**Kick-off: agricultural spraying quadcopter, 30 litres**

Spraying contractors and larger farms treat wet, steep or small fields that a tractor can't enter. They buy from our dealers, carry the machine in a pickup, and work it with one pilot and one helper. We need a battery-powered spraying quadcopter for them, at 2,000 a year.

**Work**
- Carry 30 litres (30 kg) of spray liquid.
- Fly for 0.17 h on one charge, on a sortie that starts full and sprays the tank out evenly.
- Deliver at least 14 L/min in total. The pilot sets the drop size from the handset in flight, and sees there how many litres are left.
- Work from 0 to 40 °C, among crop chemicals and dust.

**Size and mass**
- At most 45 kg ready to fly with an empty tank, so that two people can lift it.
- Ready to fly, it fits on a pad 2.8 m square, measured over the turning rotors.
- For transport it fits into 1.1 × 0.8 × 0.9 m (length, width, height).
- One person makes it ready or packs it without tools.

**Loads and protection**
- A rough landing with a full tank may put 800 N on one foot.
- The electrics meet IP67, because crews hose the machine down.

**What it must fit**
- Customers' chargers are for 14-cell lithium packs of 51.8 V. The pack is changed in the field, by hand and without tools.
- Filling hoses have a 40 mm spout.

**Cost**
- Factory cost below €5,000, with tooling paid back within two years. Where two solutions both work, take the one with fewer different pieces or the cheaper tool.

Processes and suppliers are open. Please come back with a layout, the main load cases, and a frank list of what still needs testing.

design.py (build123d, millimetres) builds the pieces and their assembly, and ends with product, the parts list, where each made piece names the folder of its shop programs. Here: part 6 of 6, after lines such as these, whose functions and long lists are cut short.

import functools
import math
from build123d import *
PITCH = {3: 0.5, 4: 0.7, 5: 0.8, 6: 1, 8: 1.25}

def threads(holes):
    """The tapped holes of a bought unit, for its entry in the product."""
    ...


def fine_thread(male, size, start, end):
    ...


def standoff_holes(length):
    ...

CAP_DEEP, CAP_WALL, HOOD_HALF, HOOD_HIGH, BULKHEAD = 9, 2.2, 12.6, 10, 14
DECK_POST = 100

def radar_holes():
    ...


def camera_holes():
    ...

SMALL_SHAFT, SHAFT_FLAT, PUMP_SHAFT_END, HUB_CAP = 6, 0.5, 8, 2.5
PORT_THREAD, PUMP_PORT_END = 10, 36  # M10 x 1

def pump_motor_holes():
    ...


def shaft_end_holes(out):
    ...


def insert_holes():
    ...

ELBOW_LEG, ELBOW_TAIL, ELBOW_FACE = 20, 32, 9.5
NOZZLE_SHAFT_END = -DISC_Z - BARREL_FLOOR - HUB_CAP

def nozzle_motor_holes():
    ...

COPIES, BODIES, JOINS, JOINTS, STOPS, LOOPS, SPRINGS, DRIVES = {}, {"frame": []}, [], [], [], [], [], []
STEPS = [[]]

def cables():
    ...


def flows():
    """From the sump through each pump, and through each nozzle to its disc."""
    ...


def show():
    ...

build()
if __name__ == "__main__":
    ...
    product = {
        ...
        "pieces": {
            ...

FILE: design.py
            "Spray socket": {"bought": "sealed, keyed two-pole power socket with plug and 25 A 80 V fuse, 4 mm pins", "material": "brass C360", "finish": "#1e1e20 plastic", "grams": 10},
            "Potting": {"bought": "two-part polyurethane potting resin, flame-retardant, poured", "material": "polyurethane resin", "finish": "black plastic", "grams": 95},
            "Board potting": {"bought": "two-part polyurethane potting resin, flame-retardant, cast round the hub board", "material": "polyurethane resin", "finish": "black plastic", "grams": 44},
            "Tray standoff": {"bought": "hexagon standoff M4 x 100, female both ends", "material": "aluminium", "finish": "aluminium", "grams": 11, "threads": threads(standoff_holes(DECK_POST))},
            "Flight controller": {"bought": "flight controller module 12 V 5 W with inertial sensors, barometer and a second, isolated CAN port for the battery", "material": "aluminium", "finish": "dark grey anodised", "grams": 140},
            "Radio link": {"bought": "sealed radio and video link module 12 V 4 W, two antenna ports, serial and Ethernet sockets", "material": "aluminium", "finish": "black anodised", "grams": 55},
            "RTK receiver": {"bought": "RTK receiver module 12 V 2 W", "material": "aluminium", "finish": "black anodised", "grams": 55},
            "Satellite aerial": {"bought": "satellite receiver with compass, 5 V", "material": "ABS", "finish": "black plastic", "grams": 50},
            "RTK aerial": {"bought": "helical RTK antenna", "material": "ABS", "finish": "black plastic", "grams": 25},
            "Radio aerial": {"bought": "snap-in sleeve dipole antenna, 2.4 and 5.8 GHz, with coaxial lead", "material": "ABS", "finish": "black plastic", "grams": 9},
            "Front radar": {"bought": "obstacle radar module 12 V 3 W, IP67", "material": "PC", "finish": "#4a4a4e plastic", "grams": 190, "threads": threads(radar_holes())},
            "Height radar": {"bought": "terrain radar module 12 V 3 W, IP67", "material": "PC", "finish": "#1e1e20 plastic", "grams": 210},
            "Rear radar": {"bought": "rear obstacle radar module 12 V 3 W with mounting bar, IP67", "material": "PC", "finish": "#1e1e20 plastic", "grams": 200},
            "Camera": {"bought": "forward Ethernet camera 12 V 2 W with visor, IP67", "material": "PC", "finish": "#1e1e20 plastic", "grams": 110, "threads": threads(camera_holes())},
            "Camera visor": {"bought": "forward Ethernet camera 12 V 2 W with visor, IP67", "material": "PC", "finish": "clear", "grams": 12},
            "Spray controller": {"bought": "potted spray controller module 14S, four brushless drivers of 5 A, weighing and flow inputs, isolated CAN", "material": "aluminium", "finish": "black anodised", "grams": 170},
            "Battery socket": {"bought": "floating blade battery socket with guide pins and three data pins, 60 V 300 A, 600 A peak", "material": "PA6-GF30 V0", "finish": "#1e1e20 plastic", "grams": 170},
            "Socket grommet": {"bought": "anti-vibration grommet, 9 mm hole, bore 6, 4 mm panel", "material": "rubber EPDM", "finish": "black rubber", "grams": 0.6},
            "Socket sleeve": {"bought": "flanged stainless spacer sleeve 4.3 x 6 x 7, flange 12 x 1", "material": "stainless steel 303", "finish": "stainless steel", "grams": 1.5},
            "Socket seal": {"bought": "self-adhesive frame of soft closed-cell EPDM foam, 83 x 29, strip 2.5 wide and 2.5 thick, pressed to 1.5", "material": "foam", "finish": "black rubber", "grams": 0.2},
            "Battery plug": {"bought": "blade battery plug with three data contacts, 60 V 300 A, 600 A peak", "material": "PA6-GF30 V0", "finish": "#1e1e20 plastic", "grams": 180},
            "Cell stack": {"bought": "stack of 14 lithium polymer pouch cells in series, 51.8 V 30 Ah, 10 C, 20 C peak", "material": "aluminium laminate", "finish": "aluminium", "grams": 8680},
            "Cell pad": {"bought": "self-adhesive compression pad for pouch cells, flame-retardant, 210 x 72 x 19", "material": "foam", "finish": "black rubber", "grams": 45},
            "Battery manager": {"bought": "battery management module 14S 300 A, 600 A peak, with protection, fuse, thermistor, soft-start switch, charge gauge and isolated CAN", "material": "FR4", "finish": "green", "grams": 380},
            "Battery keypad": {"bought": "membrane keypad with power button and five charge LEDs", "material": "PET", "finish": "#4c4c52 plastic", "grams": 2},
            "Vent patch": {"bought": "self-adhesive membrane vent on a polyester carrier, 12 mm, IP67, bursts at 0.3 bar", "material": "PET", "finish": "white plastic", "grams": 0.1},
            "Strainer": {"bought": "line strainer element on a plug, 24 mm, 50 mesh, with air bleed grooves", "material": "PP", "finish": "#1e1e20 plastic", "grams": 10},
            "Outlet grommet": {"bought": "push-in tank grommet, 28 mm hole, 23 mm spigot, 3 mm wall", "material": "rubber EPDM", "finish": "black rubber", "grams": 3},
            "Vent valve": {"bought": "push-in duckbill vent valve for a 6 mm hole", "material": "silicone", "finish": "#e02830 plastic", "grams": 0.3},
            "Snap ring": {"bought": "round wire snap ring DIN 7993 A 24, wire 2, stainless", "material": "stainless spring steel 301", "finish": "stainless steel", "grams": 1.8},
            "Hose fitting": {"bought": "straight push-in fitting 10, M10 x 1, with sealing ring", "material": "acetal (POM)", "finish": "#1e1e20 plastic", "grams": 6, "threads": fine_thread(True, PORT_THREAD, [0, 0, 0], [0, 0, -10])},
            "Fill screen": {"bought": "filler basket strainer, 20 mesh", "material": "PP", "finish": "white plastic", "grams": 33},
            "Pump motor": {"bought": "sealed brushless pump motor 52 V 100 W, 52 x 69", "material": "aluminium", "finish": "#38383c paint", "grams": 330, "threads": threads(pump_motor_holes())},
            "Pump motor rotor": {"bought": "sealed brushless pump motor 52 V 100 W, 52 x 69", "material": "stainless steel 316", "finish": "stainless steel", "grams": 150, "threads": threads(shaft_end_holes(PUMP_SHAFT_END))},
            "Nozzle motor": {"bought": "sealed brushless nozzle motor 52 V 130 W, 36 x 36", "material": "aluminium", "finish": "black anodised", "grams": 100, "threads": threads(nozzle_motor_holes())},
            "Nozzle motor rotor": {"bought": "sealed brushless nozzle motor 52 V 130 W, 36 x 36", "material": "stainless steel 316", "finish": "stainless steel", "grams": 30, "threads": threads(shaft_end_holes(NOZZLE_SHAFT_END))},
            "Flow meter": {"bought": "two-channel flow meter 12 V, 10 mm push-in ports, slotted ears", "material": "PP", "finish": "#1e1e20 plastic", "grams": 160},
            "Level probe": {"bought": "liquid level probe 5 V, barbed for an 8 mm grommet", "material": "PP", "finish": "#1e1e20 plastic", "grams": 8},
            "Tank insert": {"bought": "headed heat-set insert M4 x 8, knurled, for a 6 mm hole", "material": "stainless steel 316", "finish": "stainless steel", "grams": 1.2, "threads": threads(insert_holes())},
            "Outlet tube": {"bought": "rigid nylon tube 10 x 1, 122 long", "material": "PA6", "finish": "#e6e6f0 plastic", "grams": 3.6},
            "Hose elbow": {"bought": "push-in elbow 10", "material": "acetal (POM)", "finish": "#1e1e20 plastic", "grams": 12},
            "Arm elbow": {"bought": "swivel push-in bulkhead elbow 10, M14 x 1", "material": "acetal (POM)", "finish": "#1e1e20 plastic", "grams": 12, "threads": fine_thread(True, BULKHEAD, [-ELBOW_FACE, 0, 0], [-ELBOW_LEG, 0, 0])},
            "Nozzle elbow": {"bought": "swivel push-in elbow 10, M10 x 1, with sealing ring", "material": "acetal (POM)", "finish": "#1e1e20 plastic", "grams": 10, "threads": fine_thread(True, PORT_THREAD, [-ELBOW_FACE, 0, 0], [-ELBOW_LEG, 0, 0])},
            "Check valve": {"bought": "in-line anti-drip check valve, 10 mm push-in", "material": "acetal (POM)", "finish": "#1e1e20 plastic", "grams": 14},
            "Cable plug": {"bought": "in-line circular plug and socket, 4 poles, 60 V 10 A, keyed, IP67", "material": "PA6", "finish": "#1e1e20 plastic", "grams": 22},
            "Plug clip": {"bought": "nylon P-clip 15 mm, 12 wide, M5, black", "material": "PA6", "finish": "black plastic", "grams": 1.57},
            "Wing screw": {"bought": "plastic wing screw M6 x 45, stainless stud", "material": "PA6", "finish": "#1e1e20 plastic", "grams": 20, "threads": [{"male": True, "d": 6, "pitch": 1, "from": [0, 0, -20], "to": [0, 0, -45]}]},
            "Thumb screw": {"bought": "knurled thumb screw DIN 464 M4 x 12, with locking patch", "material": "stainless steel 304", "finish": "stainless steel", "grams": 8, "threads": [{"male": True, "d": 4, "pitch": PITCH[4], "from": [0, 0, 0], "to": [0, 0, -12]}]},
            "Pin 3x26": {"bought": "stainless pin 3 x 26, knurled at its ends", "material": "stainless steel 304", "finish": "stainless steel", "grams": 1.5},
            "Pin 3x42": {"bought": "stainless pin 3 x 42, knurled at its ends", "material": "stainless steel 304", "finish": "stainless steel", "grams": 2.4},
            "Pin 3x52": {"bought": "stainless pin 3 x 52, knurled at its ends", "material": "stainless steel 304", "finish": "stainless steel", "grams": 2.9},
            "Pin 3x78": {"bought": "stainless pin 3 x 78, knurled at its ends", "material": "stainless steel 304", "finish": "stainless steel", "grams": 4.4},
            "Bearing outer ring": {"bought": "BEARING 6902"},
            "Bearing inner ring": {"bought": "BEARING 6902"},
            "Inlet O-ring": {"bought": "ORING 24x2"},
            "Pump O-ring": {"bought": "ORING 34x1.5"},
            "Nozzle O-ring": {"bought": "ORING 9x1.5"},
            "Button screw M3x8": {"bought": "ISO7380 M3x8", "material": "stainless steel 304", "finish": "stainless steel"},
            "Button screw M4x6": {"bought": "ISO7380 M4x6", "material": "stainless steel 304", "finish": "stainless steel"},
            "Button screw M4x8": {"bought": "ISO7380 M4x8", "material": "stainless steel 304", "finish": "stainless steel"},
            "Button screw M4x10": {"bought": "ISO7380 M4x10", "material": "stainless steel 304", "finish": "stainless steel"},
            "Button screw M4x12": {"bought": "ISO7380 M4x12", "material": "stainless steel 304", "finish": "stainless steel"},
            "Button screw M4x16": {"bought": "ISO7380 M4x16", "material": "stainless steel 304", "finish": "stainless steel"},
            "Button screw M4x35": {"bought": "ISO7380 M4x35", "material": "stainless steel 304", "finish": "stainless steel"},
            "Button screw M4x40": {"bought": "ISO7380 M4x40", "material": "stainless steel 304", "finish": "stainless steel"},
            "Button screw M5x8": {"bought": "ISO7380 M5x8", "material": "stainless steel 304", "finish": "stainless steel"},
            "Button screw M5x12": {"bought": "ISO7380 M5x12", "material": "stainless steel 304", "finish": "stainless steel"},
            "Dowel 3x10": {"bought": "ISO2338 3x10", "material": "stainless steel 304", "finish": "stainless steel"},
            "Dowel 3x16": {"bought": "ISO2338 3x16", "material": "stainless steel 304", "finish": "stainless steel"},
            "Dowel 5x10": {"bought": "ISO2338 5x10", "material": "stainless steel 304", "finish": "stainless steel"},
            "Dowel 5x18": {"bought": "ISO2338 5x18", "material": "stainless steel 304", "finish": "stainless steel"},
            "Dowel 5x26": {"bought": "ISO2338 5x26", "material": "stainless steel 304", "finish": "stainless steel"},
            "Dowel 5x50": {"bought": "ISO2338 5x50", "material": "stainless steel 304", "finish": "stainless steel"},
            "Dowel 8x12": {"bought": "ISO2338 8x12", "material": "stainless steel 304", "finish": "stainless steel"},
            "Lock nut M4": {"bought": "ISO10511 M4", "material": "stainless steel 304", "finish": "stainless steel"},
            "Lock nut M5": {"bought": "ISO7040 M5", "material": "stainless steel 304", "finish": "stainless steel"},
            "Lock nut M6": {"bought": "ISO7040 M6", "material": "stainless steel 304", "finish": "stainless steel"},
            "Flange screw M4x10": {"bought": "flanged button head screw ISO 7380-2 M4 x 10, with locking patch", "material": "stainless steel 304", "finish": "stainless steel", "grams": 1.7, "threads": [{"male": True, "d": 4, "pitch": PITCH[4], "from": [0, 0, 0], "to": [0, 0, -10]}]},
            "Washer M5": {"bought": "ISO7089 M5", "material": "stainless steel 304", "finish": "stainless steel"},
            "Screw M3x8": {"bought": "ISO4762 M3x8", "material": "stainless steel 304", "finish": "stainless steel"},
            "Screw M3x10": {"bought": "ISO4762 M3x10", "material": "stainless steel 304", "finish": "stainless steel"},
            "Screw M4x10": {"bought": "ISO4762 M4x10", "material": "stainless steel 304", "finish": "stainless steel"},
            "Screw M4x12": {"bought": "ISO4762 M4x12", "material": "stainless steel 304", "finish": "stainless steel"},
            "Screw M4x16": {"bought": "ISO4762 M4x16", "material": "stainless steel 304", "finish": "stainless steel"},
            "Screw M4x30": {"bought": "ISO4762 M4x30", "material": "stainless steel 304", "finish": "stainless steel"},
            "Screw M4x35": {"bought": "ISO4762 M4x35", "material": "stainless steel 304", "finish": "stainless steel"},
            "Screw M5x12": {"bought": "ISO4762 M5x12", "material": "stainless steel 304", "finish": "stainless steel"},
            "Screw M5x14": {"bought": "ISO4762 M5x14", "material": "stainless steel 304", "finish": "stainless steel"},
            "Screw M5x16": {"bought": "ISO4762 M5x16", "material": "stainless steel 304", "finish": "stainless steel"},
            "Screw M5x18": {"bought": "ISO4762 M5x18", "material": "stainless steel 304", "finish": "stainless steel"},
            "Screw M5x22": {"bought": "ISO4762 M5x22", "material": "stainless steel 304", "finish": "stainless steel"},
            "Screw M5x35": {"bought": "ISO4762 M5x35", "material": "stainless steel 304", "finish": "stainless steel"},
            "Screw M5x50": {"bought": "ISO4762 M5x50", "material": "alloy steel 42CrMo4", "finish": "zinc steel"},  # class 10.9, zinc flake
            "Screw M6x14": {"bought": "ISO4762 M6x14", "material": "stainless steel 304", "finish": "stainless steel"},
            "Screw M8x40": {"bought": "ISO4762 M8x40", "material": "alloy steel 42CrMo4", "finish": "zinc steel"},  # class 10.9, zinc flake
            "Sunk screw M3x8": {"bought": "ISO10642 M3x8", "material": "stainless steel 304", "finish": "stainless steel"},
            "Tapping screw 2.9x9.5": {"bought": "TAPPING 2.9x9.5", "material": "stainless steel 304", "finish": "stainless steel"},
            "Tapping screw 3.5x13": {"bought": "TAPPING 3.5x13", "material": "stainless steel 304", "finish": "stainless steel"},
        },
        "bodies": BODIES,
        "joins": JOINS,
        "joints": JOINTS,
        "stops": STOPS,
        "loops": LOOPS,
        "springs": SPRINGS,
        "bends": [["Lid seal-1", "Lid-1"]],
        "drives": DRIVES,
        "tools": [{"on": "Tank-1", "at": [87, 0, 520], "payload_kg": 30}],
        "carries": [{"on": ["Tank-1"], "newtons": 300}],
        "balances": True,
        # Supply rails
        #   51.8 V from the battery, through its soft-start switch and fuse, two pairs of 35 mm2 leads and two 200 A sockets, to the potted bus bars:
        #     180 A in hover, 300 A continuous, 490 A for seconds at full thrust
        #   51.8 V, 0.7 A, from the bus bars through the avionics socket's 5 A fuse and 0.75 mm2 leads: the hub board alone, whose two 2 A inlet fuses open first
        #   51.8 V, 11 A rated and 20 A peak, from the bus bars through the spray socket's 25 A fuse and 2.5 mm2 leads: the spray controller alone
        #   12 V flight rail, 0.9 A, from two 1 A converters of the hub board, each of which can carry it alone: flight controller, radio link, RTK receiver
        #   three 12 V outside rails, 0.55 to 0.75 A, each from a 1 A converter, with a resettable fuse for each lead: radars, camera, flow meter, lamps, position lights
        # Loads
        #   rotors: a speed controller on each arm, with two 8 AWG leads in black sleeves and a throttle lead of its own from the hub board; three phase leads to the stator
        #   pumps and spray discs: the spray controller under the tail cover, one lead each; it also reads the load cells and the level probe
        #   radars, flow meter and spray controller: CAN at 250 kbit/s; radio link and RTK receiver: a serial line each
        #   battery: its manager sends charge, current, cell voltages and temperature through the plug's data contacts, on a CAN bus of its own, to the flight controller,
        #     which warns the pilot at 30 % and lands at 15 %; in flight the manager only warns, and does not cut the supply
        #   camera: an Ethernet lead straight to the radio link, which has two aerials
        #   lamps and position lights: a switched output of the hub board
        #   stopping: the battery's button cuts the supply, and the handset disarms the speed controllers
        "cables": cables(),
        "order": STEPS[0],
        "show": show(),
        # IP67 is the rating of the electrics: the modules, sockets and battery contacts are sealed, the bus bars and the hub board potted, and the rotor motors' windings coated with resin; the covers only keep splashes off, and drain
        "spec": {"grams": 40000, "volts": 51.8, "ip": 67, "run_hours": 0.17, "flows": flows()},
    }
